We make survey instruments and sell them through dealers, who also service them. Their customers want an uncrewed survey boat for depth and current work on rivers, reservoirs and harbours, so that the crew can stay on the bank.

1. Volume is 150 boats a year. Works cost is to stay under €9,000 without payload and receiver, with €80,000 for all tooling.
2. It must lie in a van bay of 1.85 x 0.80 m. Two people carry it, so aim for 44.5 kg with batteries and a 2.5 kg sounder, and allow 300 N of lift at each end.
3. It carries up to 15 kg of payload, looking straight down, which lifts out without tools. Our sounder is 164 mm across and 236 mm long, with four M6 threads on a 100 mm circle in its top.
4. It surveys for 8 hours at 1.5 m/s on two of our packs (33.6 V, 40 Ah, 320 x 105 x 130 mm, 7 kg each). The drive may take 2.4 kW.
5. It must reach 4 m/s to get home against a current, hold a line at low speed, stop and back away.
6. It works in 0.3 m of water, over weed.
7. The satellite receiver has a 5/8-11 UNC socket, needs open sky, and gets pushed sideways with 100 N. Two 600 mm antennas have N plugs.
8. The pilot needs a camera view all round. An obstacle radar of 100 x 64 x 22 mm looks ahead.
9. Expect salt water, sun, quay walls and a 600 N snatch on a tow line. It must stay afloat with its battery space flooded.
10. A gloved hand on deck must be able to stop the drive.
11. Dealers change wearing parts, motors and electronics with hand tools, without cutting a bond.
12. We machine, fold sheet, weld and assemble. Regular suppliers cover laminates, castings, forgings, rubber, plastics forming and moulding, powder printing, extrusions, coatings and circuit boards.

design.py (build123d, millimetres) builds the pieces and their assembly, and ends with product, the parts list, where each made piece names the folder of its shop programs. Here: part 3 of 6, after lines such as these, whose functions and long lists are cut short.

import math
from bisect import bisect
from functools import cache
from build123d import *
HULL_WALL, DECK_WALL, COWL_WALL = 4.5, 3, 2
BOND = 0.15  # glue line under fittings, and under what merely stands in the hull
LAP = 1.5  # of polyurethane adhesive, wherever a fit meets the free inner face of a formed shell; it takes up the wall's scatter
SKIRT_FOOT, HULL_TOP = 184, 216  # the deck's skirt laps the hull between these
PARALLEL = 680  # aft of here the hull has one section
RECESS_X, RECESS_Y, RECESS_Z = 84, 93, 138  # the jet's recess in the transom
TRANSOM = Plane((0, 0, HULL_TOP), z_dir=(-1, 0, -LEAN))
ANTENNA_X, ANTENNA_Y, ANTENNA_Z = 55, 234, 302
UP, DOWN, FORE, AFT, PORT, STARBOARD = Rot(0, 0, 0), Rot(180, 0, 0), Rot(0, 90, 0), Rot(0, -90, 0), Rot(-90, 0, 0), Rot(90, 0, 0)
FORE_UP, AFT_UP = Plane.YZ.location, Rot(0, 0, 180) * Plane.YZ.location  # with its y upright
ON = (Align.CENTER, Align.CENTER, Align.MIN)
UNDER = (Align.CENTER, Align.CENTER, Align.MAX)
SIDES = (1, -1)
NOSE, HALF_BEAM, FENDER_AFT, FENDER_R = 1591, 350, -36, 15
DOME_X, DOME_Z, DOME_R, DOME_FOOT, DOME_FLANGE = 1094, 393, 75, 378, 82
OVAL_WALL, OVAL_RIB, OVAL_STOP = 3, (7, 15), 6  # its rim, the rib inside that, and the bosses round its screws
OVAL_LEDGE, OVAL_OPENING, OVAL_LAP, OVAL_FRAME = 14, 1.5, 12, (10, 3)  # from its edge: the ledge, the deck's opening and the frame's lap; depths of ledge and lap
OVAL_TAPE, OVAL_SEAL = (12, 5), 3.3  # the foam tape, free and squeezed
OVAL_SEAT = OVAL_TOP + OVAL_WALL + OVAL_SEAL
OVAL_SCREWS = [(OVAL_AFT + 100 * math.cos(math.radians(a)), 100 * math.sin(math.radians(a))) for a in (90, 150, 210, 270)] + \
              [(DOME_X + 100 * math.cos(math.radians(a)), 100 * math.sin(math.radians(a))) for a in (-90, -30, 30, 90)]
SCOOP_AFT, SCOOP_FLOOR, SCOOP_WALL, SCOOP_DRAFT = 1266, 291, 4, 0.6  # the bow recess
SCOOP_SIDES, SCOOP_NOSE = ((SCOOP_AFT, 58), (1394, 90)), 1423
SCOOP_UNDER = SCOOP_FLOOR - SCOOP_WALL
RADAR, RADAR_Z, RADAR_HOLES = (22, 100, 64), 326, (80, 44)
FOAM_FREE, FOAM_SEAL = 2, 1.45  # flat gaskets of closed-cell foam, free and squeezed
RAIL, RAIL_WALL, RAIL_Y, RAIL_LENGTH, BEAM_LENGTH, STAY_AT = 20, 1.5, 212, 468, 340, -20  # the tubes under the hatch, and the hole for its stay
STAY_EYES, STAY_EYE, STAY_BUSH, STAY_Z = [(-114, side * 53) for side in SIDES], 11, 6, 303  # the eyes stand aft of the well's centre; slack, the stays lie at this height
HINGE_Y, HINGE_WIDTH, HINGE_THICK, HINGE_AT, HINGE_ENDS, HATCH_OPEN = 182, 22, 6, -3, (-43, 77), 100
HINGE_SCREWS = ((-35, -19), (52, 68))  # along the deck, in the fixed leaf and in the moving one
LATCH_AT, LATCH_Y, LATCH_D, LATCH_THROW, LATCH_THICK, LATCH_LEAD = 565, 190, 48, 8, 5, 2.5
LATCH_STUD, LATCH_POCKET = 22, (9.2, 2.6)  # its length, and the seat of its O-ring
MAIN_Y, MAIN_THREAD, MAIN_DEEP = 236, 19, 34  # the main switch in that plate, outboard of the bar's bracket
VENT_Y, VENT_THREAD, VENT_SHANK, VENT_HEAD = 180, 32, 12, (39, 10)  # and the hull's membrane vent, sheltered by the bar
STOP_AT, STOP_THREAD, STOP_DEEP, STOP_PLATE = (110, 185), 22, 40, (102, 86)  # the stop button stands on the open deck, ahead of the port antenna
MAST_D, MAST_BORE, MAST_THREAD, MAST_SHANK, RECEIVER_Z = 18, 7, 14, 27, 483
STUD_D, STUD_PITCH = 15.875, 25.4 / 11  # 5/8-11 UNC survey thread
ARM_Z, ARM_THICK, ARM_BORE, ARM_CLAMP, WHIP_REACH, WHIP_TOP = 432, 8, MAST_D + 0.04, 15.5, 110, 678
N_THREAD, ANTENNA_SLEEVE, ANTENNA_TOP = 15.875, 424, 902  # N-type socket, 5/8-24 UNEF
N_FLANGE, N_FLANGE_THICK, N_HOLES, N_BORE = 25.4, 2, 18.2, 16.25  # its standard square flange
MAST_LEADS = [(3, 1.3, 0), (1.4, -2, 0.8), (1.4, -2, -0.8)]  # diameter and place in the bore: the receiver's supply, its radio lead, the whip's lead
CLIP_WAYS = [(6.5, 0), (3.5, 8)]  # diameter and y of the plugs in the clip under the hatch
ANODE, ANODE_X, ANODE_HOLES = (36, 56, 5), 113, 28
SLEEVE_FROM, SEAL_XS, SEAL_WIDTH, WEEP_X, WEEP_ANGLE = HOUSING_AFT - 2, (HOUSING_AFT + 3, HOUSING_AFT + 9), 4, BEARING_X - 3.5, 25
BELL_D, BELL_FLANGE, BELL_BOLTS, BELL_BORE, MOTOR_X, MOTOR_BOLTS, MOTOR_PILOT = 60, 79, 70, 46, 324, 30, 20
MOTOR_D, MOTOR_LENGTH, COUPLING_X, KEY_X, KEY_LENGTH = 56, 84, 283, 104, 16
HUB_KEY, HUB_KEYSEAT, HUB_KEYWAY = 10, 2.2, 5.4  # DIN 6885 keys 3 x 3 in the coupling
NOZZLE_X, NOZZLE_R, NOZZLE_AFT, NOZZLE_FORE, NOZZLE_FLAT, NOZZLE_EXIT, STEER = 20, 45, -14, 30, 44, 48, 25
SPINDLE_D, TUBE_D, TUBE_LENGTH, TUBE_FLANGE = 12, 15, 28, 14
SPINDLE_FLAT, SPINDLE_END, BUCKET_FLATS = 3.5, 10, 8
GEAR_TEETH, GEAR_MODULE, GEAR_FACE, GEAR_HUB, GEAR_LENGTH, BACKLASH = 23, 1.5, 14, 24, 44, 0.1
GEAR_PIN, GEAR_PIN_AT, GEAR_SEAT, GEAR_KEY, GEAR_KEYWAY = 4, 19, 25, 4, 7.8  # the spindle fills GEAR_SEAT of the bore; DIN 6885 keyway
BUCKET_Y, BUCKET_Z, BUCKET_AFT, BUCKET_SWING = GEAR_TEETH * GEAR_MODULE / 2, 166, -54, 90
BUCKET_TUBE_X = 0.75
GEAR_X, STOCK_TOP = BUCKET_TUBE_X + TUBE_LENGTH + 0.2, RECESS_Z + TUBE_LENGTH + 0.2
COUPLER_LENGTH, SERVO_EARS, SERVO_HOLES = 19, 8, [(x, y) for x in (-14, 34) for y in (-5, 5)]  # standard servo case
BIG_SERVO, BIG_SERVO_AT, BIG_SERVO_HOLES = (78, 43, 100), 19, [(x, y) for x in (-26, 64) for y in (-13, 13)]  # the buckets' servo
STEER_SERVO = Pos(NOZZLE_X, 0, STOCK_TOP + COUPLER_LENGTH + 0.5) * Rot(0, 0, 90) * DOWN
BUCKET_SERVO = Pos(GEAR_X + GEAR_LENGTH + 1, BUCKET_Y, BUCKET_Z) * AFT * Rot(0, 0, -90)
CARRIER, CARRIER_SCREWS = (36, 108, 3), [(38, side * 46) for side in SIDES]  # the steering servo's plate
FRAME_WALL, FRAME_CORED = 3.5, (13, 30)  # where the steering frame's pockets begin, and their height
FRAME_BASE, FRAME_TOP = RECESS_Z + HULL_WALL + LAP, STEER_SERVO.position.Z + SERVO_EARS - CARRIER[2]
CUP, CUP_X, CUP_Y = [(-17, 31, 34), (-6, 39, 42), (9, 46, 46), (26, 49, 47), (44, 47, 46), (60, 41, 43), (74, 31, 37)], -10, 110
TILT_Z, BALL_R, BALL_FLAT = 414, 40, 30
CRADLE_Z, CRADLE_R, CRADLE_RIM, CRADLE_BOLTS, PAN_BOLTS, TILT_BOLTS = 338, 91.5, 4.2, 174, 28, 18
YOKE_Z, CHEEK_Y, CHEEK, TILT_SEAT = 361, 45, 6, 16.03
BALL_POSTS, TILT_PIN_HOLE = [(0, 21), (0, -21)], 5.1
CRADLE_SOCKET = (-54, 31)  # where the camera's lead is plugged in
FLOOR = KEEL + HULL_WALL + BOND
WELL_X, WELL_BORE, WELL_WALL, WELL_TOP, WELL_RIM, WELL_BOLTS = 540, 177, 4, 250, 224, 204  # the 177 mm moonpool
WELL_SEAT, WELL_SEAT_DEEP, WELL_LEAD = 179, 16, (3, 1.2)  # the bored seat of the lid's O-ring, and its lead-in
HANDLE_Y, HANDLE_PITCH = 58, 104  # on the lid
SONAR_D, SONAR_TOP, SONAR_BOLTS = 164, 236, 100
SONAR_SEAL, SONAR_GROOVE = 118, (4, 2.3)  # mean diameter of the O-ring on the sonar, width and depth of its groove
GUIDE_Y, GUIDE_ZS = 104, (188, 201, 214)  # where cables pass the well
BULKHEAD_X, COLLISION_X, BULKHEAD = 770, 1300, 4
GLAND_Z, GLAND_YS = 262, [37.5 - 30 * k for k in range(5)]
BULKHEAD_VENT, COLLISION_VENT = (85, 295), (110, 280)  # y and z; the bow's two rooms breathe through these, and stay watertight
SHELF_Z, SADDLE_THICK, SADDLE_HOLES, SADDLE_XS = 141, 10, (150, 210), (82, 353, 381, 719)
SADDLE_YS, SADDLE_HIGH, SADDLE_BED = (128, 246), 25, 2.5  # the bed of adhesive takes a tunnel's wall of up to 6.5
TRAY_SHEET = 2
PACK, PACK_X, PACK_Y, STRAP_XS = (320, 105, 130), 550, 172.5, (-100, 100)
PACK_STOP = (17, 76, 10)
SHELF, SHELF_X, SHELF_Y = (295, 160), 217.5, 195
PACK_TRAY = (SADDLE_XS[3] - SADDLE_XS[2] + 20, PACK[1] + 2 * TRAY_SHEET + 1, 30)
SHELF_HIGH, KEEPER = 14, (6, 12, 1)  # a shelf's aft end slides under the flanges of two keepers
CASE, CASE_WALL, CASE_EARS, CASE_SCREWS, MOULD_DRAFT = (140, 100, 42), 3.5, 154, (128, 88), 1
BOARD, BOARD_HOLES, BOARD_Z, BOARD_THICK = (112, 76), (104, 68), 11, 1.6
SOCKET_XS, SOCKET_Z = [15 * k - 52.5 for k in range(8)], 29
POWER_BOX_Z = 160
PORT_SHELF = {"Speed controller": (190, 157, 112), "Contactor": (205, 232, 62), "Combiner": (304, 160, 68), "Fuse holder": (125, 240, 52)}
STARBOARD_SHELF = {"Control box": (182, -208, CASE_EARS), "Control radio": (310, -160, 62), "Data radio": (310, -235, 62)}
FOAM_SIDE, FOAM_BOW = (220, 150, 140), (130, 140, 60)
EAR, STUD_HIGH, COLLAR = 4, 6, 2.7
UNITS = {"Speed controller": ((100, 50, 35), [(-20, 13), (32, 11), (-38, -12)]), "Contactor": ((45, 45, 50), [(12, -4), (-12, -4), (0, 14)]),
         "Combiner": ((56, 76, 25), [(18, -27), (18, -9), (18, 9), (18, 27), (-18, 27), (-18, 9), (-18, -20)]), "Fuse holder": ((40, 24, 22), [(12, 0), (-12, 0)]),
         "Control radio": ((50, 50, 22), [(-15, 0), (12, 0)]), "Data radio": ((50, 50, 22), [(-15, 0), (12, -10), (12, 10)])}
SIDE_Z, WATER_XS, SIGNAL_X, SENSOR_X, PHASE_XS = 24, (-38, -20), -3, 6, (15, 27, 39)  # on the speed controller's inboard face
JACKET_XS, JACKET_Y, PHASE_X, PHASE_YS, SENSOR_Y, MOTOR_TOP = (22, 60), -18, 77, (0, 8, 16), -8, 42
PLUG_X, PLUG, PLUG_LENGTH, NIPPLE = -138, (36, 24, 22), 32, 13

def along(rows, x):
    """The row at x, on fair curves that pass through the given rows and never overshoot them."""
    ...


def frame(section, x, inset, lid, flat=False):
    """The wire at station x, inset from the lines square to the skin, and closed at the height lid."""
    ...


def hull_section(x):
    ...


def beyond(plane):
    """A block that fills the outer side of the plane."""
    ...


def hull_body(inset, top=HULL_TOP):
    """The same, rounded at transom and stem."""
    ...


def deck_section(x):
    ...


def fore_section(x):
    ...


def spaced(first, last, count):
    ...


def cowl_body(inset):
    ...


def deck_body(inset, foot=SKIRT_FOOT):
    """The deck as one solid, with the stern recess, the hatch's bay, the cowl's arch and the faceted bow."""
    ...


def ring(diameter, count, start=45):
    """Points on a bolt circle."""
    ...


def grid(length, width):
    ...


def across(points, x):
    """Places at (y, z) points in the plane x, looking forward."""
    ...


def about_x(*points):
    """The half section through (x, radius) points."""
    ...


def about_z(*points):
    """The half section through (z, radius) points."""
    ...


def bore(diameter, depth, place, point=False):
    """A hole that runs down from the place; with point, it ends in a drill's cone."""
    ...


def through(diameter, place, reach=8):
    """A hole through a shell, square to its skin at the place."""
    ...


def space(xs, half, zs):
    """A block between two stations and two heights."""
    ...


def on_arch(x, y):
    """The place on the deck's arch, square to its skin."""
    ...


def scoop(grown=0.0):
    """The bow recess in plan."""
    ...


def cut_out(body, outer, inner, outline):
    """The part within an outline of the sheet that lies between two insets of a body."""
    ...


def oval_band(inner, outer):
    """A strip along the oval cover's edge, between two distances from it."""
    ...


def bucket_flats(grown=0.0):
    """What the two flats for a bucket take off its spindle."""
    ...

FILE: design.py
def make_gear():
    """Involute spur gear, 20 degrees, with induction-hardened, greased teeth; with an odd count two alike mesh as they lie. The servo's keyed shaft goes into the port one's hub.
    The teeth pass one bucket's load at 100 MPa, and the servo's whole limit, against a jammed bucket, at 280"""
    pitch, angle = GEAR_TEETH * GEAR_MODULE / 2, math.radians(20)

    def flank(r, tooth, side):
        pressure = math.acos(min(pitch * math.cos(angle) / r, 1))
        half = (math.pi * GEAR_MODULE / 2 - BACKLASH) / (2 * pitch) + math.tan(angle) - angle - math.tan(pressure) + pressure
        a = 2 * math.pi * tooth / GEAR_TEETH + side * half
        return r * math.cos(a), r * math.sin(a)

    radii = spaced(pitch - 1.25 * GEAR_MODULE, pitch + GEAR_MODULE, 5)
    with BuildPart() as gear:
        with BuildSketch():
            with BuildLine():
                for tooth in range(GEAR_TEETH):
                    up, down = (Spline([flank(r, tooth, side) for r in radii]) for side in (-1, 1))
                    Line(up @ 1, down @ 1)
                    Line(down @ 0, flank(radii[0], tooth + 1, -1))
            make_face()
        extrude(amount=GEAR_FACE)
        Cylinder(GEAR_HUB / 2, GEAR_LENGTH, align=ON)
        Box(GEAR_KEYWAY, GEAR_KEY, GEAR_LENGTH, align=(Align.MIN, Align.CENTER, Align.MIN), mode=Mode.SUBTRACT)
        add([through(SPINDLE_D, Pos(), GEAR_LENGTH), through(GEAR_PIN, Pos(0, 0, GEAR_PIN_AT) * PORT, GEAR_HUB)], mode=Mode.SUBTRACT)
    return gear.part


def cup(wall):
    wires = []
    for z in spaced(CUP[0][0] - wall / 3, CUP[-1][0] + wall / 3, 10):
        depth, half = along(CUP, z)
        wires.append(Wire([Edge.make_ellipse(depth - 1.15 * wall, half - 1.15 * wall, Plane((CUP_X, CUP_Y, z)))]))
    return Solid.make_loft(wires)


def make_port_bucket():
    """A cup on a ribbed arm, about its pivot; swung down, it turns its half of the jet forward."""
    low, high, inner = CUP[0][0], CUP[-1][0], CUP_Y - 30
    with BuildPart() as bucket:
        add(cup(0))
        with BuildSketch(Plane.YZ.offset(-32)):
            Polygon((0, -8), (inner + 6, low + 4), (inner + 6, high - 4), (-2, 6), align=None)
        extrude(amount=4)
        with BuildSketch(Plane.YZ.offset(-44)):
            Polygon((-4, 8), (inner - 2, high + 3), (inner + 14, high + 3), (inner + 14, high - 2), (inner, high - 2), (0, 4), align=None)
            Polygon((0, -9), (inner + 14, low + 1), (inner + 14, low + 6), (0, -3), align=None)
        extrude(amount=24)
        with BuildSketch(Plane.XZ.offset(-CUP_Y)):  # the rib behind the lip that splits the jet
            Polygon((CUP_X - 20, low), (CUP_X - 42, low), (CUP_X - 44, low + 22), (CUP_X - 20, low + 22), align=None)
        extrude(amount=1.5, both=True)
        add(cup(3), mode=Mode.SUBTRACT)
        add(beyond(Plane((-24, 0, low), z_dir=(1, 0, -0.18))), mode=Mode.SUBTRACT)
        with Locations(Pos(BUCKET_AFT, 0, 0) * FORE):
            Cylinder(11, BUCKET_TUBE_X - TUBE_FLANGE - 0.2 - BUCKET_AFT, align=ON)
        with BuildPart(mode=Mode.SUBTRACT):
            with Locations(Pos(BUCKET_AFT, 0, 0) * FORE):
                Cylinder(SPINDLE_D / 2 + 0.12, 60, align=ON)
            add(bucket_flats(0.12), mode=Mode.SUBTRACT)
    return bucket.part


def make_starboard_bucket():
    return mirror(make_port_bucket(), Plane.XZ)


def spindle_tubes():
    return [Pos(NOZZLE_X, 0, RECESS_Z), *(Pos(BUCKET_TUBE_X, side * BUCKET_Y, BUCKET_Z) * FORE for side in SIDES)]


def frame_room():
    """The corner between the recess's roof and the transom, less the bed of adhesive."""
    return space((0, BUCKET_SERVO.position.X + SERVO_EARS), CARRIER[1] / 2, (FRAME_BASE, FRAME_TOP)).cut(beyond(TRANSOM.offset(-HULL_WALL - LAP)))


def frame_bedding():
    """The three tubes set the frame's place; this fills what is left between it and the hull"""
    with BuildPart() as bed:
        add(hull_body(HULL_WALL) & space((0, RECESS_X - 20), CARRIER[1] / 2, (RECESS_Z, FRAME_TOP)))
        add([frame_room(), *(through(TUBE_D, p) for p in spindle_tubes())], mode=Mode.SUBTRACT)
    return bed.part


def make_steering_frame():
    """Bonded on the recess's roof and to the transom; holds the three tubes in line with the two servos"""
    bay, face = 2 * BUCKET_Y + 4, BUCKET_SERVO.position.X
    with BuildPart() as frame_:
        add(frame_room())
        add([space((BUCKET_TUBE_X + TUBE_LENGTH, face), bay, (FRAME_BASE + 2.5, FRAME_TOP)), space((0, face), bay, (BUCKET_Z + TUBE_D, FRAME_TOP))], mode=Mode.SUBTRACT)
        with Locations(BUCKET_SERVO * Pos(BIG_SERVO_AT, 0, 0.5)):
            Box(BIG_SERVO[0] + 0.6, 2 * BIG_SERVO[1], BIG_SERVO[2], align=UNDER, mode=Mode.SUBTRACT)
        add([*(bore(TUBE_D + 2 * BOND, TUBE_LENGTH + 0.5, p * DOWN) for p in spindle_tubes()), bore(17, 20, Pos(NOZZLE_X, 0, STOCK_TOP - 0.3) * DOWN)], mode=Mode.SUBTRACT)
        with Locations((NOZZLE_X, 0, STOCK_TOP - 0.3)):
            Box(12, 11, 20, align=(Align.MIN, Align.CENTER, Align.MIN), mode=Mode.SUBTRACT)
        add([bore(5, 9, p) for p in frame_inserts()], mode=Mode.SUBTRACT)
        for fore, y in ((face - FRAME_WALL, bay + FRAME_WALL), (BUCKET_TUBE_X + TUBE_LENGTH - FRAME_WALL, BUCKET_Y + TUBE_D / 2 + FRAME_WALL)):  # cored out from both sides
            with Locations([(FRAME_CORED[0], side * (y + CARRIER[1] / 4), FRAME_BASE + FRAME_WALL) for side in SIDES]):
                Box(fore - FRAME_CORED[0], CARRIER[1] / 2, FRAME_CORED[1], align=(Align.MIN, Align.CENTER, Align.MIN), mode=Mode.SUBTRACT)
    return frame_.part


def frame_inserts():
    return [*(BUCKET_SERVO * Pos(x, y, -SERVO_EARS) * DOWN for x, y in BIG_SERVO_HOLES), *(Pos(x, y, FRAME_TOP) for x, y in CARRIER_SCREWS)]


def carrier_taps():
    return [(STEER_SERVO * Pos(x, y)).position for x, y in SERVO_HOLES]


def make_servo_carrier():
    """The steering servo is screwed to it on the bench; its own two screws lie under the stern plate"""
    with BuildPart() as plate:
        with BuildSketch():
            with Locations((NOZZLE_X - 10, 0)):
                RectangleRounded(*CARRIER[:2], 4, align=(Align.MIN, Align.CENTER))
            with Locations((NOZZLE_X + 10.3, 10)):
                Rectangle(30, 40.6, align=(Align.MAX, Align.CENTER), mode=Mode.SUBTRACT)
            with Locations([(p.X, p.Y) for p in carrier_taps()]):
                Circle(1.5, mode=Mode.SUBTRACT)
            with Locations(CARRIER_SCREWS):
                Circle(2.25, mode=Mode.SUBTRACT)
        extrude(amount=CARRIER[2])
    return plate.part


# ---- Camera ----
def make_cradle():
    """Clamps the dome's flange under the oval cover and carries the pan motor"""
    top, r = DOME_FOOT - CRADLE_Z, DOME_R
    with BuildPart() as cradle:
        with BuildSketch(Plane.XZ) as section:
            Polygon((6.35, -3), (r - 1, -3), (r + 0.5, top - CRADLE_RIM), (CRADLE_R - 0.2, top - CRADLE_RIM), (CRADLE_R, top), (DOME_FLANGE + 0.4, top), (DOME_FLANGE + 0.3, top - 2),
                    (r - 2.4, top - 2), (r - 3.9, 0), (6.35, 0), align=None)
            fillet(section.vertices().sort_by_distance((r - 1, -3))[0], 5)
            fillet(section.vertices().sort_by_distance((r - 3.9, 0))[0], 2)
            fillet(section.vertices().sort_by_distance((r + 0.5, top - CRADLE_RIM))[0], 1.5)
        revolve(axis=Axis.Z)
        add([*(through(3.4, Pos(x, y, top)) for x, y in ring(CRADLE_BOLTS, 6, 30)), *(through(3.4, Pos(x, y)) for x, y in ring(PAN_BOLTS, 4)),
             *(through(30, Pos(x, y)) for x, y in ring(96, 6, 0)), through(8.1, Pos(*CRADLE_SOCKET))], mode=Mode.SUBTRACT)
    return cradle.part


def make_yoke():
    """The turning platform and its two cheeks."""
    high = TILT_Z - YOKE_Z
    with BuildPart() as yoke:
        Cylinder(DOME_R - 5, 4, align=ON)
        for side in SIDES:
            with BuildSketch(Plane.XZ.offset(side * CHEEK_Y)):
                Polygon((-41, 2), (41, 2), (41, high - 20), (17, high + 13), (-17, high + 13), (-41, high - 20), align=None)
                with Locations((0, high)):
                    Circle(21.5)
            extrude(amount=side * CHEEK)
        axle = Pos(0, 0, high)
        add([through(5.6, Pos()), *(through(3.4, Pos(x, y)) for x, y in ring(PAN_BOLTS, 4)), through(8, Pos(0, CHEEK_Y, 11) * PORT), through(6, axle * PORT * Pos(0, 0, CHEEK_Y)),
             *(through(3.4, axle * PORT * Pos(x, y, CHEEK_Y)) for x, y in ring(TILT_BOLTS, 4))], mode=Mode.SUBTRACT)
        add(through(TILT_SEAT, axle * STARBOARD * Pos(0, 0, CHEEK_Y)), mode=Mode.SUBTRACT)  # reamed in line with the motor; a 625 bearing is bonded in it
    return yoke.part


def half_ball():
    """A half of the camera's ball about the tilt axis z, with two posts and two ribs that hold the module."""
    with BuildPart() as room:
        Sphere(BALL_R - 2.5)
        split(bisect_by=Plane.XY.offset(BALL_FLAT - 4), keep=Keep.BOTTOM)
        with Locations(BALL_POSTS):
            Cylinder(4.5, 2 * BALL_R, mode=Mode.SUBTRACT)
        with Locations((-16, 0), (16, 0)):
            Box(2, 2 * BALL_R, 2 * BALL_R, mode=Mode.SUBTRACT)
    with BuildPart() as half:
        Sphere(BALL_R)
        Box(2 * BALL_R + 2, 2 * BALL_R + 2, BALL_FLAT, align=ON, mode=Mode.INTERSECT)
        add(room.part, mode=Mode.SUBTRACT)
        Box(46, 30 + 2 * BOND, 30 + 2 * BOND, mode=Mode.SUBTRACT)
        add(bore(24.4, 30, Pos(BALL_R + 1, 0, 0) * FORE), mode=Mode.SUBTRACT)
    return half.part


def make_port_ball():
    with BuildPart() as half:
        add(half_ball())
        add([through(6, Pos(0, 0, BALL_FLAT)), *(through(3.4, Pos(x, y, BALL_FLAT), 5) for x, y in ring(TILT_BOLTS, 4)), *(bore(2.3, 11, Pos(x, y) * DOWN) for x, y in BALL_POSTS)], mode=Mode.SUBTRACT)
    return half.part


def make_starboard_ball():
    with BuildPart() as half:
        add(half_ball())
        with Locations((0, 0, BALL_FLAT)):
            Cylinder(5.5, CHEEK_Y - BALL_FLAT - 0.3, align=ON)
        add([bore(TILT_PIN_HOLE, 14, Pos(0, 0, CHEEK_Y)), *(through(3.2, Pos(x, y)) for x, y in BALL_POSTS)], mode=Mode.SUBTRACT)
        add([bore(6.2, 40, Pos(x, y, 4) * DOWN) for x, y in BALL_POSTS], mode=Mode.SUBTRACT)
    return half.part


# ---- Inside the hull ----
def make_well_tube():
    r, seat, top, (lead, flare) = WELL_BORE / 2, WELL_SEAT / 2, WELL_TOP - FLOOR, WELL_LEAD
    with BuildPart() as tube:
        revolve(about_z((0, r), (0, r + WELL_WALL), (top, r + WELL_WALL), (top, seat + flare), (top - lead, seat), (top - WELL_SEAT_DEEP, seat), (top - WELL_SEAT_DEEP - 2, r)), Axis.Z)
    return tube.part


def make_well_collar():
    with BuildPart() as collar:
        with BuildSketch():
            Circle(WELL_BORE / 2 + WELL_WALL + 10)
            Circle(WELL_BORE / 2 + WELL_WALL + BOND, mode=Mode.SUBTRACT)
        extrude(amount=10)
    return collar.part


def make_well_rim():
    """Its two lugs take the hatch's stays, which from there rise aft, clear of the packs and of the payload."""
    with BuildPart() as rim:
        with BuildSketch():
            Circle(WELL_RIM / 2)
            for x, y in STAY_EYES:
                SlotCenterPoint((0.92 * x, 0.92 * y), (x, y), 22)
            Circle(WELL_BORE / 2 + WELL_WALL + BOND, mode=Mode.SUBTRACT)
            with Locations(ring(WELL_BOLTS, 4)):
                Circle(3, mode=Mode.SUBTRACT)
            with Locations(STAY_EYES):
                Circle(2.25, mode=Mode.SUBTRACT)
        extrude(amount=10)
    return rim.part


def make_cable_guide():
    """Stands on the well's side, under the rim; the cables are pushed in through its narrow mouths."""
    with BuildPart() as guide:
        with BuildSketch() as plan:
            with Locations((WELL_BORE / 2 + WELL_WALL + BOND, GUIDE_ZS[0] - 10)):
                Rectangle(18, WELL_TOP - GUIDE_ZS[0] - BOND, align=Align.MIN)
            fillet(plan.vertices().group_by(Axis.X)[-1], 3)
            for z, d in zip(GUIDE_ZS, (5, 3.5, 5)):
                with Locations((GUIDE_Y, z)):
                    Circle(d / 2 + 0.15, mode=Mode.SUBTRACT)
                    Rectangle(10, 0.8 * d, align=(Align.MIN, Align.CENTER), mode=Mode.SUBTRACT)
        extrude(amount=BULKHEAD / 2, both=True)
    return guide.part


def sonar_mount_blank():
    r, root, deep = WELL_SEAT / 2 - 0.25, WELL_SEAT / 2 - 2.3, SONAR_TOP - WELL_TOP
    with BuildPart() as mount:
        revolve(about_z((deep, 12.5), (deep, r - 1), (deep + 2, r), (-9, r), (-9, root), (-4.85, root), (-4.85, r), (0, r), (0, WELL_RIM / 2), (7, WELL_RIM / 2), (8, WELL_RIM / 2 - 1), (8, 12.5)), Axis.Z)
    return mount.part


def make_sonar_mount():
    """The lid of the moonpool, from which the payload hangs; one O-ring seals it in the well, another outside the payload's screws."""
    width, depth = SONAR_GROOVE
    with BuildPart() as mount:
        add(sonar_mount_blank())
        with BuildSketch(Plane.XY.offset(SONAR_TOP - WELL_TOP)):
            Circle((SONAR_SEAL + width) / 2)
            Circle((SONAR_SEAL - width) / 2, mode=Mode.SUBTRACT)
        extrude(amount=depth, mode=Mode.SUBTRACT)
        add([*(through(5.5, Pos(x, y), 20) for x, y in ring(WELL_BOLTS, 4)), *(through(6.6, Pos(x, y), 20) for x, y in ring(SONAR_BOLTS, 4)),
             *(bore(5, 15, Pos(x, y, 8), True) for x, y in grid(HANDLE_PITCH, 2 * HANDLE_Y))], mode=Mode.SUBTRACT)
    return mount.part


def flat_frame(section, x, inset, lid):
    """A frame as a face in the sketch plane: y across, z up."""
    return Face(Plane.YZ.offset(x).to_local_coords(frame(section, x, inset, lid, True)))


def bulkhead_outline(x, deck):
    with BuildSketch() as upper:
        add(flat_frame(deck, x, DECK_WALL + LAP, 120))
        with Locations((0, HULL_TOP + LAP)):
            Rectangle(800, 300, align=(Align.CENTER, Align.MIN), mode=Mode.INTERSECT)
    with BuildSketch() as outline:
        add(flat_frame(hull_section, x, HULL_WALL + LAP, HULL_TOP + 40))
        with Locations((0, HULL_TOP + LAP + 1)):
            Rectangle(800, 300, align=(Align.CENTER, Align.MIN), mode=Mode.SUBTRACT)
        add(upper.sketch)
    return outline.face()


def bulkhead_nuts():
    """For the power box's ears."""
    return [(side * CASE_EARS / 2, POWER_BOX_Z) for side in SIDES]


def make_bulkhead():
    with BuildPart() as bulkhead:
        with BuildSketch():
            add(bulkhead_outline(BULKHEAD_X + BULKHEAD / 2, deck_section))
            with Locations([(y, GLAND_Z) for y in GLAND_YS]):
                Circle(6.15, mode=Mode.SUBTRACT)
            with Locations(bulkhead_nuts()):
                Circle(3, mode=Mode.SUBTRACT)
            with Locations(BULKHEAD_VENT):
                Circle(VENT_THREAD / 2 + 0.15, mode=Mode.SUBTRACT)
        extrude(amount=BULKHEAD)
    return bulkhead.part

def make_collision_bulkhead():
    (x0, y0), (x1, y1) = SCOOP_SIDES
    x = COLLISION_X + BULKHEAD
    with BuildPart() as bulkhead:
        with BuildSketch():
            add(bulkhead_outline(x, fore_section))
            with Locations((0, SCOOP_UNDER - LAP)):
                Rectangle(2 * (y0 + (y1 - y0) * (x - x0) / (x1 - x0) + SCOOP_WALL + LAP), 200, align=(Align.CENTER, Align.MIN), mode=Mode.SUBTRACT)
            with Locations(COLLISION_VENT):
                Circle(VENT_THREAD / 2 + 0.15, mode=Mode.SUBTRACT)
        extrude(amount=BULKHEAD)
    return bulkhead.part


def edge_adhesive(x, outline):
    """Seals a bulkhead all round, to hull, deck and bow recess."""
    xs = (x, x + BULKHEAD)
    with BuildPart() as recess:
        extrude(scoop(SCOOP_WALL).moved(Pos(0, 0, SCOOP_UNDER)), amount=110, taper=SCOOP_DRAFT)
    with BuildPart() as bead:
        add([hull_body(HULL_WALL) & space(xs, HALF_BEAM, (0, HULL_TOP + 1)), deck_body(DECK_WALL) & space(xs, HALF_BEAM, (HULL_TOP, 420))])
        add([Solid.extrude(Pos(x - 1, 0, 0) * FORE_UP * Face(outline), (BULKHEAD + 2, 0, 0)), recess.part], mode=Mode.SUBTRACT)
    return bead.part


def rim_of(sheet):
    return sheet.faces().sort_by(Axis.Z)[0].outer_wire()


def saddle_outline(inset):
    with BuildSketch() as outline:
        with Locations((SADDLE_YS[0], SHELF_Z)):
            Rectangle(SADDLE_YS[1] - SADDLE_YS[0], SADDLE_HIGH, align=(Align.MIN, Align.MAX))
        add(flat_frame(hull_section, PARALLEL, inset, HULL_TOP + 40), mode=Mode.INTERSECT)
    return outline.face()


def make_saddle():
    """Sits over a tunnel and carries a tray."""
    with BuildPart() as saddle:
        extrude(saddle_outline(HULL_WALL + SADDLE_BED), amount=SADDLE_THICK / 2, both=True)
        add([bore(5, 8.5, Pos(y, SHELF_Z) * PORT, True) for y in SADDLE_HOLES], mode=Mode.SUBTRACT)
    return saddle.part


def saddle_bedding():
    """The saddles hang level from a jig on the hull's rim while this cures."""
    with BuildPart() as bed:
        with BuildSketch():
            add(saddle_outline(HULL_WALL))
            add(saddle_outline(HULL_WALL + SADDLE_BED), mode=Mode.SUBTRACT)
        extrude(amount=SADDLE_THICK / 2, both=True)
    return bed.part


def channel(length, width, high):
    """Sheet bent up along both sides; width is outside."""
    t = TRAY_SHEET
    with BuildPart() as tray:
        for inset, mode in ((0, Mode.ADD), (t, Mode.SUBTRACT)):
            with BuildSketch(Plane.YZ) as section:
                with Locations((0, inset)):
                    Rectangle(width - 2 * inset, high, align=(Align.CENTER, Align.MIN))
                fillet(section.vertices().group_by(Axis.Y)[0], 2 * t - inset)
            extrude(amount=length / 2, both=True, mode=mode)
    return tray.part


def tray_holes(side):
    """Diameter, x and y of the holes in a battery tray (side 0) or in a shelf."""
    if not side:
        return [(4.5, x - PACK_X, y - PACK_Y) for x in SADDLE_XS[2:] for y in SADDLE_HOLES]
    units = PORT_SHELF if side > 0 else STARBOARD_SHELF
    return [*((4.5, SADDLE_XS[1] - SHELF_X, side * (y - SHELF_Y)) for y in SADDLE_HOLES),
            *((5.4, x + end * pitch / 2 - SHELF_X, y - side * SHELF_Y) for x, y, pitch in units.values() for end in SIDES)]


def shelf_slots(side):
    """Open to the aft edge, for the keepers. With its two forward screws and the battery tray out, a shelf leaves by the hatchway with all that stands on it."""
    with BuildSketch() as slots:
        with Locations([(-SHELF[0] / 2, side * (y - SHELF_Y)) for y in SADDLE_HOLES]):
            SlotCenterToCenter(2 * (SADDLE_XS[0] - SHELF_X + SHELF[0] / 2), KEEPER[0] + 0.5)
    return slots.faces()


def tray(size, side):
    with BuildPart() as part:
        add(channel(*size))
        add([through(d, Pos(x, y)) for d, x, y in tray_holes(side)], mode=Mode.SUBTRACT)
        if side:
            extrude(shelf_slots(side), amount=TRAY_SHEET, mode=Mode.SUBTRACT)
    return part.part


def make_battery_tray():
    return tray(PACK_TRAY, 0)


def make_pack_stop():
    """Lies under two of the tray's screws, and takes the pack's surge in a collision."""
    with BuildPart() as stop:
        with BuildSketch():
            RectangleRounded(*PACK_STOP[:2], 3)
            with GridLocations(0, SADDLE_HOLES[1] - SADDLE_HOLES[0], 1, 2):
                Circle(2.25, mode=Mode.SUBTRACT)
        extrude(amount=PACK_STOP[2])
    return stop.part


def make_sensor_clip():
    """A low rim, bonded to the hull's floor. The leak sensor is pushed down into it and gripped all round; two notches let the water in"""
    with BuildPart() as clip:
        Box(35, 25, 6, align=ON)
        with BuildSketch():
            RectangleRounded(29.9, 19.9, 2.95)
        extrude(amount=6, mode=Mode.SUBTRACT)
        Box(35, 6, 2, align=ON, mode=Mode.SUBTRACT)
    return clip.part


def make_port_shelf():
    return tray((*SHELF, SHELF_HIGH), 1)


def make_starboard_shelf():
    return tray((*SHELF, SHELF_HIGH), -1)


def case_sockets():
    return [Location((0, CASE[1] / 2, 0), (MOULD_DRAFT, 0, 0)) * Pos(x, 0, SOCKET_Z) * PORT for x in SOCKET_XS]


def case_wells():
    """They core the corner posts out from below."""
    return [Solid.make_cone(3.4, 2.6, CASE[2] - 12, Plane((x, y, 0))) for x, y in grid(*CASE_SCREWS)]


def case_moulding():
    length, width, high = CASE
    with BuildPart() as room:
        with BuildSketch(Plane.XY.offset(CASE_WALL)):
            RectangleRounded(length - 2 * CASE_WALL, width - 2 * CASE_WALL, 3.5)
        extrude(amount=high, taper=-MOULD_DRAFT)
        fillet(room.edges().group_by(Axis.Z)[0], 1.2)
        with Locations(grid(*CASE_SCREWS)):
            Cone(5.6, 4.6, high + 5, align=ON, mode=Mode.SUBTRACT)
    with BuildPart() as case:
        with BuildSketch():
            RectangleRounded(length, width, 7)
        extrude(amount=high, taper=MOULD_DRAFT)
        with BuildSketch():
            SlotOverall(CASE_EARS + 12, 14)
        extrude(amount=EAR, taper=MOULD_DRAFT)
        add([room.part, *case_wells()], mode=Mode.SUBTRACT)
        with Locations(grid(*BOARD_HOLES)):
            Cone(3.4, 3, BOARD_Z, align=ON)
        add([*(bore(2.3, 9.5, Pos(x, y, high)) for x, y in grid(*CASE_SCREWS)), *(bore(2.3, 8.5, Pos(x, y, BOARD_Z)) for x, y in grid(*BOARD_HOLES)),
             *(through(4.5, Pos(side * CASE_EARS / 2, 0)) for side in SIDES)], mode=Mode.SUBTRACT)
    return case.part


def make_case():
    """For the control board and for the power board, with eight sockets in one wall."""
    with BuildPart() as case:
        add(case_moulding())
        add([through(8.1, p, 5) for p in case_sockets()], mode=Mode.SUBTRACT)
    return case.part


def make_case_lid():
    with BuildPart() as lid:
        with BuildSketch():
            RectangleRounded(*CASE[:2], 7)
            with Locations(grid(*CASE_SCREWS)):
                Circle(1.7, mode=Mode.SUBTRACT)
        extrude(amount=3)
    return lid.part


def make_case_gasket():
    length, width, _ = CASE
    with BuildPart() as gasket:
        with BuildSketch() as plan:
            RectangleRounded(length, width, 7)
            Rectangle(length - 8, width - 22, mode=Mode.SUBTRACT)
            Rectangle(length - 22, width - 8, mode=Mode.SUBTRACT)
            with Locations(grid(*CASE_SCREWS)):
                Circle(1.7, mode=Mode.SUBTRACT)
        extrude(amount=FOAM_FREE)
    return gasket.part


def board():
    with BuildPart() as bare:
        with BuildSketch():
            Rectangle(*BOARD)
            with Locations(grid(*BOARD_HOLES)):
                Circle(1.6, mode=Mode.SUBTRACT)
        extrude(amount=BOARD_THICK)
    return bare.part


def make_control_board():
    return board()


def make_power_board():
    return board()


def block(length, width, high):
    with BuildPart() as solid:
        Box(length, width, high, align=(Align.MIN, Align.CENTER, Align.MIN))
    return solid.part


def make_side_float():
    return block(*FOAM_SIDE)


def make_bow_float():
    return block(*FOAM_BOW)


# ---- Standard parts ----
def turned(*points):
    """A round part from the (z, radius) points of its half section."""
    with BuildPart() as part:
        revolve(about_z(*points), Axis.Z)
    return part.part


def socket_screw(d, length, key, head):
    """head: the (z, radius) points from the shank up to the top face."""
    top = head[-1][0]
    with BuildPart() as screw:
        revolve(about_z((-length, 0), (-length, 0.38 * d), (0.12 * d - length, d / 2), *head, (top, 0)), Axis.Z)
        with BuildSketch(Plane.XY.offset(top)):
            RegularPolygon(key / 2, 6, major_radius=False)
        extrude(amount=-0.4 * d, mode=Mode.SUBTRACT)
    return screw.part


@cache
def cap_screw(d, length):
    r, key = {3: (2.75, 2.5), 4: (3.5, 3), 5: (4.25, 4), 6: (5, 5), 8: (6.5, 6)}[d]
    return socket_screw(d, length, key, [(0, d / 2), (0, r), (0.9 * d, r), (d, 0.9 * r)])


@cache
def button_screw(d, length):
    return socket_screw(d, length, {3: 2, 4: 2.5, 5: 3}[d], [(0, d / 2), (0, 0.95 * d), (0.08 * d, 0.95 * d), (0.22 * d, 0.86 * d), (0.42 * d, 0.66 * d), (0.55 * d, 0.42 * d)])


@cache
def countersunk_screw(length):
    return socket_screw(4, length, 2.5, [(-2.48, 2), (0, 4.48)])


@cache
def set_screw(length):
    return socket_screw(4, length, 2, [(0, 2)])


@cache
def tapping_screw(length):
    return turned((-length, 0), (-length, 0.3), (2.3 - length, 1.45), (0, 1.45), (0, 2.75), (1.4, 2.75), (2.4, 1.8), (2.4, 0))


def thumb_screw():
    return turned((-16, 0), (-16, 2.5), (0, 2.5), (0, 5), (7.5, 5), (7.5, 10), (11.5, 10), (11.5, 0))


@cache
def nut(d, flats, high, collar=0):
    """With a collar it is a nylon-insert nut."""
    with BuildPart() as part:
        with BuildSketch():
            RegularPolygon(flats / 2, 6, major_radius=False)
        extrude(amount=high)
        if collar:
            Cylinder(0.46 * flats, high + collar, align=ON)
        Cylinder(d / 2, high + collar, align=ON, mode=Mode.SUBTRACT)
    return part.part


@cache
def sleeve(inside, outside, high):
    """A washer, a bush or a bearing's ring; a negative height hangs below z = 0, as an insert does."""
    return turned((0, inside / 2), (0, outside / 2), (high, outside / 2), (high, inside / 2))


@cache
def o_ring(inside, cord):
    with BuildPart() as part:
        Torus((inside + cord) / 2, cord / 2)
    return part.part


def clinch_nut():
    return turned((-0.9, 2), (-0.9, 2.7), (0, 2.7), (0, 3.95), (2, 3.95), (2, 2))


@cache
def deck_nut(d):
    """Its knurled collar is pressed into the sheet from behind, with sealant under the flange; its far end is closed."""
    return turned((-COLLAR, d / 2), (-COLLAR, d / 2 + 1), (0, d / 2 + 1), (0, d + 3), (1, d + 3), (1, d), (d + 5.5, d), (d + 5.5, 0), (d + 4.5, 0), (d + 4.5, d / 2))


def oval_seal():
    """Foam tape, laid round the frame's ledge and punched for the cover's bosses."""
    width, thick = OVAL_TAPE
    with BuildPart() as tape:
        add(cut_out(cowl_body, OVAL_SEAT - thick, OVAL_SEAT, oval_band(0.5 - OVAL_LEDGE, 0.5 - OVAL_LEDGE + width)))
        add([through(OVAL_STOP + 0.2, on_arch(*p)) for p in OVAL_SCREWS], mode=Mode.SUBTRACT)
    return tape.part


def gland():
    with BuildPart() as part:
        add(nut(6, 15, 3.5))
        revolve(about_z((-8, 3), (-8, 6), (5.5, 6), (5.5, 8.4), (17, 8.4), (22, 6), (22, 3)), Axis.Z)
    return part.part


def nipple(shank):
    with BuildPart() as part:
        add(nut(3, 9, 3))
        revolve(about_z((-shank, 1.5), (-shank, 3), (1, 3), (1, 2.2), (9, 2.2), (9, 2.7), (NIPPLE, 2), (NIPPLE, 1.5)), Axis.Z)
    return part.part


def elbow():
    """Its barb points to port."""
    with BuildPart() as part:
        Box(9, 9, 10, align=ON)
        Cylinder(3, 6, align=UNDER)
        with Locations(Pos(0, 0, 6) * PORT):
            add(turned((0, 0), (0, 2.2), (NIPPLE - 2, 2.2), (NIPPLE - 2, 2.7), (NIPPLE + 2, 2), (NIPPLE + 2, 0)))
        add([bore(3, 13.5, Pos(0, 0, 7.5)), bore(3, NIPPLE + 2, Pos(0, 0, 6) * STARBOARD)], mode=Mode.SUBTRACT)
    return part.part


def anode():
    with BuildPart() as part:
        with BuildSketch():
            RectangleRounded(*ANODE[:2], 6)
        extrude(amount=-ANODE[2])
        with GridLocations(0, ANODE_HOLES, 1, 2):
            CounterSinkHole(2.25, 4.5, counter_sink_angle=90)
    return part.part


def drain_socket():
    return turned((-10, 6), (-10, 8), (0, 8), (0, 12), (2, 12), (2, 6))


def drain_plug():
    with BuildPart() as part:
        revolve(about_z((-10, 0), (-10, 5.3), (-9.3, 6), (0, 6), (0, 10), (3, 10), (3, 0)), Axis.Z)
        Box(18, 4, 11, align=ON)
    return part.part


def keeper():
    body, flange, thick = KEEPER
    high = TRAY_SHEET + 0.2
    return turned((0, 2.1), (0, body / 2), (high, body / 2), (high, flange / 2), (high + thick, flange / 2), (high + thick, 2.1))


def boot():
    """Stretched by 6 % over a stud and its lug, and grips the cable."""
    return turned((0, 3.75), (0, 6.5), (STUD_HIGH + 1, 6.5), (STUD_HIGH + 4, 4.5), (2 * STUD_HIGH, 4.5), (2 * STUD_HIGH, 3.3), (STUD_HIGH, 3.3), (STUD_HIGH, 3.75))


def bow(length, width, high, bar):
    """A bow handle that stands on z = 0."""
    with BuildPart() as part:
        for inset, mode in ((0, Mode.ADD), (bar, Mode.SUBTRACT)):
            with BuildSketch(Plane.XZ) as profile:
                Rectangle(length - 2 * inset, high - inset, align=(Align.CENTER, Align.MIN))
                fillet(profile.vertices().group_by(Axis.Y)[-1], bar + 4 - inset)
            extrude(amount=width / 2, both=True, mode=mode)
    return part.part


def handle():
    with BuildPart() as part:
        add(bow(HANDLE_PITCH - 12, 16, 36, 8))
        with GridLocations(HANDLE_PITCH - 4, 0, 2, 1):
            Box(20, 16, 5, align=ON)
        add([through(5.5, Pos(side * HANDLE_PITCH / 2, 0)) for side in SIDES], mode=Mode.SUBTRACT)
    return part.part


def eye_bolt():
    with BuildPart() as part:
        revolve(about_z((-18, 0), (-18, 2), (0, 2), (0, 5), (3, 5), (4, 0)), Axis.Z)
        with Locations(Pos(0, 0, STAY_EYE) * FORE):
            Torus(7, 2)
    return part.part


def cable_clip():
    with BuildPart() as part:
        with Locations((0, 3, 0)):
            Box(16, 24, 2, align=UNDER)
            Box(8, 18, 11, align=UNDER)
        add([through(d - 0.15, Pos(0, y, -6) * FORE) for d, y in CLIP_WAYS], mode=Mode.SUBTRACT)
    return part.part


def lead_socket(d):
    """On a lead's end, which meets it at z = 0."""
    return turned((0, 0), (0, d / 2 - 0.3), (2, d / 2), (20, d / 2), (20, 0.3 * d), (16, 0.3 * d), (16, 0))


def lead_plug(d):
    return turned((16, 0), (16, 0.3 * d), (20, 0.3 * d), (20, d / 2), (34, d / 2), (36, d / 2 - 0.3), (36, 0))


def stay_bush():
    """Lines the rail's hole; the knot bears on its flange."""
    return turned((1.5, 1.6), (1.5, 4.5), (0, 4.5), (0, STAY_BUSH / 2), (-RAIL - 1, STAY_BUSH / 2), (-RAIL - 1, 1.6))


def mast_bush():
    """Split; it plugs the mast's bore round the leads."""
    with BuildPart() as part:
        revolve(about_z((-1.5, 0), (-1.5, 5.5), (0, 5.5), (0, MAST_BORE / 2), (6, MAST_BORE / 2), (6, 0)), Axis.Z)
        add([through(d, Pos(x, y)) for d, x, y in MAST_LEADS], mode=Mode.SUBTRACT)
    return part.part


def circlip():
    with BuildPart() as part:
        add(sleeve(22, 27.2, 1.2))
        Box(20, 5, 4, align=(Align.MIN, Align.CENTER, Align.CENTER), mode=Mode.SUBTRACT)
    return part.part


def lip_seal():
    return turned((0, 11), (SEAL_WIDTH, 11), (SEAL_WIDTH, 7.6), (2, 7.3), (1, 6.85), (0, 7.3), (0, 8.2), (2.8, 8.5), (2.8, 9.8), (0, 9.8))


def shaft_key(length, side=3):
    with BuildPart() as part:
        with BuildSketch():
            SlotOverall(length, side)
        extrude(amount=side)
    return part.part


# ---- Bought units ----
def motor_stator():
    """x from the mounting face; water jacket with two nipples, and behind it the sockets of three phases and of the winding's thermistor."""
    r, end = MOTOR_D / 2, MOTOR_LENGTH
    with BuildPart() as part:
        revolve(about_x((-2, 4.05), (-2, MOTOR_PILOT / 2), (0, MOTOR_PILOT / 2), (0, r), (14, r), (14, r + 4), (end - 16, r + 4), (end - 16, r), (end - 2, r), (end, r - 2), (end, 0),
                        (end - 3, 0), (end - 3, 4.05), (end - 15, 4.05), (end - 15, 14.5), (15, 14.5), (15, 4.05)), Axis.X)
        with Locations([(x, JACKET_Y, MOTOR_TOP) for x in JACKET_XS]):
            Cylinder(2.2, 22, align=UNDER)
        with Locations([(PHASE_X, y, MOTOR_TOP) for y in (SENSOR_Y, *PHASE_YS)]):
            Cylinder(3, 22, align=UNDER)
        add([bore(4, 9, p * DOWN) for p in across(ring(MOTOR_BOLTS, 4), 0)], mode=Mode.SUBTRACT)
    return part.part


def motor_rotor():
    tip, end = COUPLING_X + 20 - MOTOR_X, MOTOR_LENGTH
    with BuildPart() as part:
        revolve(about_x((tip, 0), (tip, 3.99), (15.2, 3.99), (15.2, 14), (end - 15.2, 14), (end - 15.2, 3.99), (end - 4, 3.99), (end - 4, 0)), Axis.X)
        with Locations((tip + HUB_KEY / 2 + 0.5, 0, HUB_KEYSEAT)):
            add(shaft_key(HUB_KEY))
    return part.part


def jaws(start, count):
    with BuildSketch() as sectors:
        with PolarLocations(0, count, start_angle=start):
            Polygon((5, -2.9), (14, -8), (14, 8), (5, 2.9), align=None)
        Circle(12.5, mode=Mode.INTERSECT)
    return sectors.sketch


def coupling_hub():
    with BuildPart() as part:
        add(sleeve(8, 25, 10))
        extrude(jaws(45, 2).moved(Pos(0, 0, 10)), amount=9.5)
        Box(3, HUB_KEYWAY, 10, align=(Align.CENTER, Align.MIN, Align.MIN), mode=Mode.SUBTRACT)
        add(bore(4, 13 - HUB_KEYSEAT - 2.9, Pos(0, 13, 5) * PORT), mode=Mode.SUBTRACT)
    return part.part


def coupling_spider():
    with BuildPart() as part:
        with BuildSketch():
            Circle(12.5)
            add(jaws(45, 4), mode=Mode.SUBTRACT)
        extrude(amount=10)
    return part.part


def servo_case():
    """z = 0 is the face from which the output stands."""
    with BuildPart() as part:
        with Locations((10, 0, 0)):
            Box(40, 20, 38, align=UNDER)
        with Locations((10, 0, -SERVO_EARS)):
            Box(55, 18, 2.5, align=UNDER)
        add([bore(6, 12, Pos()), *(through(3.4, Pos(x, y, -SERVO_EARS)) for x, y in SERVO_HOLES)], mode=Mode.SUBTRACT)
    return part.part


def spline(grown):
    with BuildSketch() as section:
        Polygon(*(ring(5.9 - 0.5 * (k % 2) + 2 * grown, 50, 0)[k] for k in range(50)), align=None)
    return section.sketch


def servo_output():
    with BuildPart() as part:
        Cylinder(2.96, 11.9, align=UNDER)
        extrude(spline(0), amount=4.5)
    return part.part


def bucket_servo():
    """z = 0 is the face from which the output stands."""
    with BuildPart() as part:
        with Locations((BIG_SERVO_AT, 0, 0)):
            Box(*BIG_SERVO, align=UNDER)
        fillet(part.edges().filter_by(Axis.Z), 3)
        with Locations((BIG_SERVO_AT, 0, -SERVO_EARS)):
            Box(BIG_SERVO[0] + 23, BIG_SERVO[1] - 6, 3, align=UNDER)
        add([bore(SPINDLE_D + 0.04, 20, Pos()), *(through(4.5, Pos(x, y, -SERVO_EARS)) for x, y in BIG_SERVO_HOLES)], mode=Mode.SUBTRACT)
    return part.part


def bucket_servo_output():
    r, end = SPINDLE_D / 2 - 0.01, GEAR_LENGTH - GEAR_SEAT
    with BuildPart() as part:
        revolve(about_z((-19.9, 0), (-19.9, r), (end - 0.5, r), (end, r - 0.5), (end, 0)), Axis.Z)
        with Locations(Pos(GEAR_KEY - GEAR_KEYWAY + 0.3, 0, end / 2 + 0.5) * AFT):
            add(shaft_key(end - 3, GEAR_KEY))
    return part.part


def servo_coupler():
    with BuildPart() as part:
        Cylinder(7.5, COUPLER_LENGTH, align=ON)
        extrude(spline(0.01).moved(Pos(0, 0, COUPLER_LENGTH)), amount=-4.2, mode=Mode.SUBTRACT)
        add([bore(8, SPINDLE_END + 1, DOWN), bore(4, 6, Pos(0, 8, 5.5) * PORT)], mode=Mode.SUBTRACT)
    return part.part


def gimbal_stator(diameter, high, hollow_shaft, bolts):
    """The base of a hollow-shaft gimbal motor, with driver and magnetic encoder; its bearing tube stands in the rotor."""
    r, tube = diameter / 2, hollow_shaft / 2
    with BuildPart() as part:
        revolve(about_z((0, tube), (0, r), (7, r), (7, tube + 1.5), (high - 1, tube + 1.5), (high - 1, tube)), Axis.Z)
        add([bore(3, 6, Pos(x, y) * DOWN) for x, y in ring(bolts, 4)], mode=Mode.SUBTRACT)
    return part.part


def gimbal_rotor(diameter, high, hollow_shaft, bolts):
    r, tube = diameter / 2, hollow_shaft / 2
    with BuildPart() as part:
        revolve(about_z((7.2, tube + 1.55), (7.2, r), (high, r), (high, tube), (high - 0.9, tube), (high - 0.9, tube + 1.55)), Axis.Z)
        add([bore(3, 6, Pos(x, y, high)) for x, y in ring(bolts, 4)], mode=Mode.SUBTRACT)
    return part.part


def slip_ring_body():
    return turned((-1.5, 0), (-1.5, 9), (0, 9), (0, 6.2), (19, 6.2), (19, 2.8), (8, 2.8), (8, 0))


def slip_ring_rotor():
    return turned((8.1, 0), (8.1, 2.75), (YOKE_Z - CRADLE_Z + 7, 2.75), (YOKE_Z - CRADLE_Z + 7, 0))


def camera_module():
    with BuildPart() as part:
        Box(44, 30, 30)
        with Locations(FORE):
            Cylinder(12, BALL_R - 2, align=ON)
    return part.part


def dome():
    with BuildPart() as part:
        for r, mode in ((DOME_R, Mode.ADD), (DOME_R - 2, Mode.SUBTRACT)):
            with BuildSketch(Plane.XZ):
                with BuildLine():
                    arc = CenterArc((0, DOME_Z - DOME_FOOT), r, 0, 90)
                    Polyline(arc @ 1, (0, -2), (r, -2), arc @ 0)
                make_face()
            revolve(axis=Axis.Z, mode=mode)
        add(sleeve(2 * DOME_R - 2, 2 * DOME_FLANGE, -2))
    return part.part


def radar():
    with BuildPart() as part:
        Box(*RADAR, align=(Align.MIN, Align.CENTER, Align.CENTER))
        fillet(part.edges().filter_by(Axis.X), 5)
        chamfer(part.faces().sort_by(Axis.X)[-1].edges(), 2)
        with Locations(AFT):
            Cylinder(5.5, 10, align=ON)
        add([bore(4, 9, p * DOWN) for p in across(grid(*RADAR_HOLES), 0)], mode=Mode.SUBTRACT)
    return part.part


def sonar():
    r = SONAR_D / 2
    with BuildPart() as part:
        revolve(about_z((0, 0), (0, r - 2), (2, r), (70, r), (85, 65), (SONAR_TOP, 65), (SONAR_TOP, 10), (WELL_TOP + 20, 10), (WELL_TOP + 20, 0)), Axis.Z)
        add([bore(6, 12, Pos(x, y, SONAR_TOP)) for x, y in ring(SONAR_BOLTS, 4)], mode=Mode.SUBTRACT)
    return part.part


def receiver():
    """A tapering case with four arched panels and a radome. Its two leads leave by a gland in the mounting hole, and turn with it while it is screwed on."""
    with BuildPart() as part:
        with BuildSketch(Plane.XZ) as section:
            Polygon((0, 0), (55.5, 0), (61, 76), (54, 76), (46, 93), (0, 95), align=None)
            fillet([v for v in section.vertices() if 40 < v.X < 50 or (v.X > 50 and v.Y < 1)], 8)
        revolve(axis=Axis.Z)
        for plane, high in ((Plane.XZ, 30), (Plane.YZ, 45)):
            with BuildSketch(plane):
                for side in SIDES:
                    Polygon(*[(side * r, z) for r, z in ((46, 0), (62, 0), (62, high + 9), (51, high))][::side], align=None)
            extrude(amount=40, both=True, mode=Mode.SUBTRACT)
        add(bore(STUD_D, 17, DOWN), mode=Mode.SUBTRACT)
        with Locations((0, 0, 17)):
            Cylinder(MAST_BORE / 2 - 0.2, 6, align=UNDER)
    return part.part


def whip():
    return turned((-ARM_THICK - 7, 0), (-ARM_THICK - 7, 3), (0, 3), (0, 6), (5, 6), (7, 4.5), (WHIP_TOP - ARM_Z - ARM_THICK, 1.2), (WHIP_TOP - ARM_Z - ARM_THICK, 0))


def n_socket():
    with BuildPart() as part:
        with BuildSketch():
            RectangleRounded(N_FLANGE, N_FLANGE, 3)
            with Locations(grid(N_HOLES, N_HOLES)):
                Circle(1.7, mode=Mode.SUBTRACT)
        extrude(amount=N_FLANGE_THICK)
        revolve(about_z((-16, 0), (-16, 5), (-6, 5), (-6, N_THREAD / 2), (16, N_THREAD / 2), (16, 4), (9, 4), (9, 0)), Axis.Z)
    return part.part


def stop_switch():
    """A mushroom on a threaded body, with its seal under the bezel."""
    r = STOP_THREAD / 2
    return turned((-STOP_DEEP, 0), (-STOP_DEEP, r - 1), (-16, r - 1), (-16, r), (0, r), (0, 14), (2, 14), (2, 9), (7, 9), (7, 15), (12, 15), (14, 11), (15, 0))


def main_switch():
    """A flush button in its bezel, which no knock works; its seal lies under the bezel."""
    r = MAIN_THREAD / 2
    return turned((-MAIN_DEEP, 0), (-MAIN_DEEP, r - 1), (-16, r - 1), (-16, r), (0, r), (0, 11), (1, 11), (2, 9.5), (2, 7.5), (1.5, 7.5), (1.5, 0))


def vent():
    """The membrane lies under the cap, which has six windows; an O-ring lies under the head."""
    r, (head, high) = VENT_THREAD / 2, VENT_HEAD
    with BuildPart() as part:
        revolve(about_z((-VENT_SHANK, r - 3), (-VENT_SHANK, r), (0, r), (0, head / 2), (high - 2, head / 2), (high, head / 2 - 2), (high, 0), (3, 0), (3, r - 3)), Axis.Z)
        with Locations((0, 0, high / 2 + 0.5)), PolarLocations(head / 2, 6):
            Box(8, 10, 2, mode=Mode.SUBTRACT)
    return part.part


def antenna_ferrule():
    top = ANTENNA_SLEEVE - ANTENNA_Z
    grooves = [p for z in (26, 42) for p in ((z, 11.5), (z, 10.5), (z + 2, 10.5), (z + 2, 11.5))]
    return turned((5, N_THREAD / 2), (5, 10), (20, 10), (22, 11.5), *grooves, (top, 11.5), (top, 10.5), (top - 30, 10.5), (top - 30, 0), (16, 0), (16, N_THREAD / 2))


def antenna_tube():
    foot, top = ANTENNA_SLEEVE - ANTENNA_Z - 30, ANTENNA_TOP - ANTENNA_Z
    return turned((foot, 0), (foot, 10.5), (top - 3, 10.5), (top, 8), (top, 0))


def hinge_leaf(leaf):
    """Leaf 0 is fixed, with two lugs and the pin; leaf 1 has the middle lug. Their backs meet when the hatch is open."""
    r, way = HINGE_THICK / 2, 1 if leaf else -1
    back, axis = HINGE_AT + way * r * math.tan(math.radians(HATCH_OPEN / 2)), Pos(HINGE_AT, 0, r) * PORT
    with BuildPart() as part:
        with BuildSketch() as plan:
            Polygon(*((u, side * HINGE_WIDTH / 2) for u, side in ((back, -way), (HINGE_ENDS[leaf], -way), (HINGE_ENDS[leaf], way), (back, way))), align=None)
            fillet(plan.vertices().group_by(Axis.X)[-leaf], 4)
        extrude(amount=HINGE_THICK)
        for y, width in ([(0, 10.8)] if leaf else [(side * 8.25, 5.5) for side in SIDES]):
            with Locations(Pos(0, y, 0) * axis):
                Cylinder(r, width)
            with Locations(((HINGE_AT + back) / 2, y, r)):
                Box(abs(back - HINGE_AT), width, HINGE_THICK)
        with Locations(axis):
            Cylinder(1.5 + 0.04 * leaf, HINGE_WIDTH, mode=Mode.SUBTRACT if leaf else Mode.ADD)
        with Locations([(u, 0, HINGE_THICK) for u in HINGE_SCREWS[leaf]]):
            CounterSinkHole(2.25, 4.5, counter_sink_angle=90)
    return part.part


def latch():
    """An eccentric disc with an arched grip rib, on an M6 stud. Its lead-in is higher than the gasket lifts the hatch, and so draws that down."""
    r = LATCH_D / 2
    with BuildPart() as part:
        with Locations((-LATCH_THROW, 0, 0)):
            add(turned((0, 0), (0, r - LATCH_LEAD - 0.5), (LATCH_LEAD, r), (LATCH_THICK - 1.5, r), (LATCH_THICK, r - 1.5), (LATCH_THICK, 0)))
        with BuildSketch(Plane.XZ):
            with BuildLine():
                arch_ = ThreePointArc((3 - r - LATCH_THROW, LATCH_THICK - 0.5), (-LATCH_THROW, 12), (r - 3 - LATCH_THROW, LATCH_THICK - 0.5))
                Line(arch_ @ 1, arch_ @ 0)
            make_face()
        extrude(amount=3.5, both=True)
        Cylinder(3, LATCH_STUD, align=UNDER)
    return part.part


def shelf_unit(name):
    (length, width, high), terminals = UNITS[name]
    pitch = {**PORT_SHELF, **STARBOARD_SHELF}[name][2]
    with BuildPart() as part:
        with BuildSketch():
            RectangleRounded(length, width, 22 if name == "Contactor" else 3)
        extrude(amount=high)
        with BuildSketch():
            SlotOverall(pitch + 12, 14)
            with GridLocations(pitch, 0, 2, 1):
                Circle(2.25, mode=Mode.SUBTRACT)
        extrude(amount=EAR)
        with Locations([(x, y, high) for x, y in terminals]):
            Cylinder(4, STUD_HIGH, align=ON)
        if name == "Speed controller":
            for r, xs in ((2.2, WATER_XS), (3, (SIGNAL_X, SENSOR_X, *PHASE_XS))):
                with Locations([Pos(x, -width / 2, SIDE_Z) * STARBOARD for x in xs]):
                    Cylinder(r, 10, align=ON)
    return part.part


def pack():
    with BuildPart() as part:
        Box(*PACK, align=ON)
        fillet(part.edges(), 4)
        with Locations((PLUG_X, 0, PACK[2])):
            Box(PLUG[0] - 8, PLUG[1] - 8, 12, align=UNDER, mode=Mode.SUBTRACT)
        with Locations((0, 0, PACK[2])):
            add(bow(120, 20, 26, 5))
    return part.part


def pack_plug():
    with BuildPart() as part:
        Box(*PLUG, align=ON)
        fillet(part.edges().filter_by(Axis.Z), 4)
        Box(PLUG[0] - 7.9, PLUG[1] - 7.9, 11, align=UNDER)
    return part.part


def strap():
    """Webbing round a pack and its tray, with the buckle on top."""
    half, lip, top = PACK_TRAY[1] / 2, PACK_TRAY[2], PACK[2] + TRAY_SHEET
    with BuildPart() as part:
        with BuildSketch(Plane.YZ) as inside:
            Polygon((-half, 0), (half, 0), (half, lip), (PACK[1] / 2, top), (-PACK[1] / 2, top), (-half, lip), align=None)
            fillet([v for v in inside.vertices() if abs(v.Y - lip) > 1], 3.9)
            loop = inside.face()
            offset(amount=1.2)
            add(loop, mode=Mode.SUBTRACT)
        extrude(amount=12.5, both=True)
        with Locations((0, 0, top + 1)):
            Box(32, 40, 8, align=ON)
    return part.part
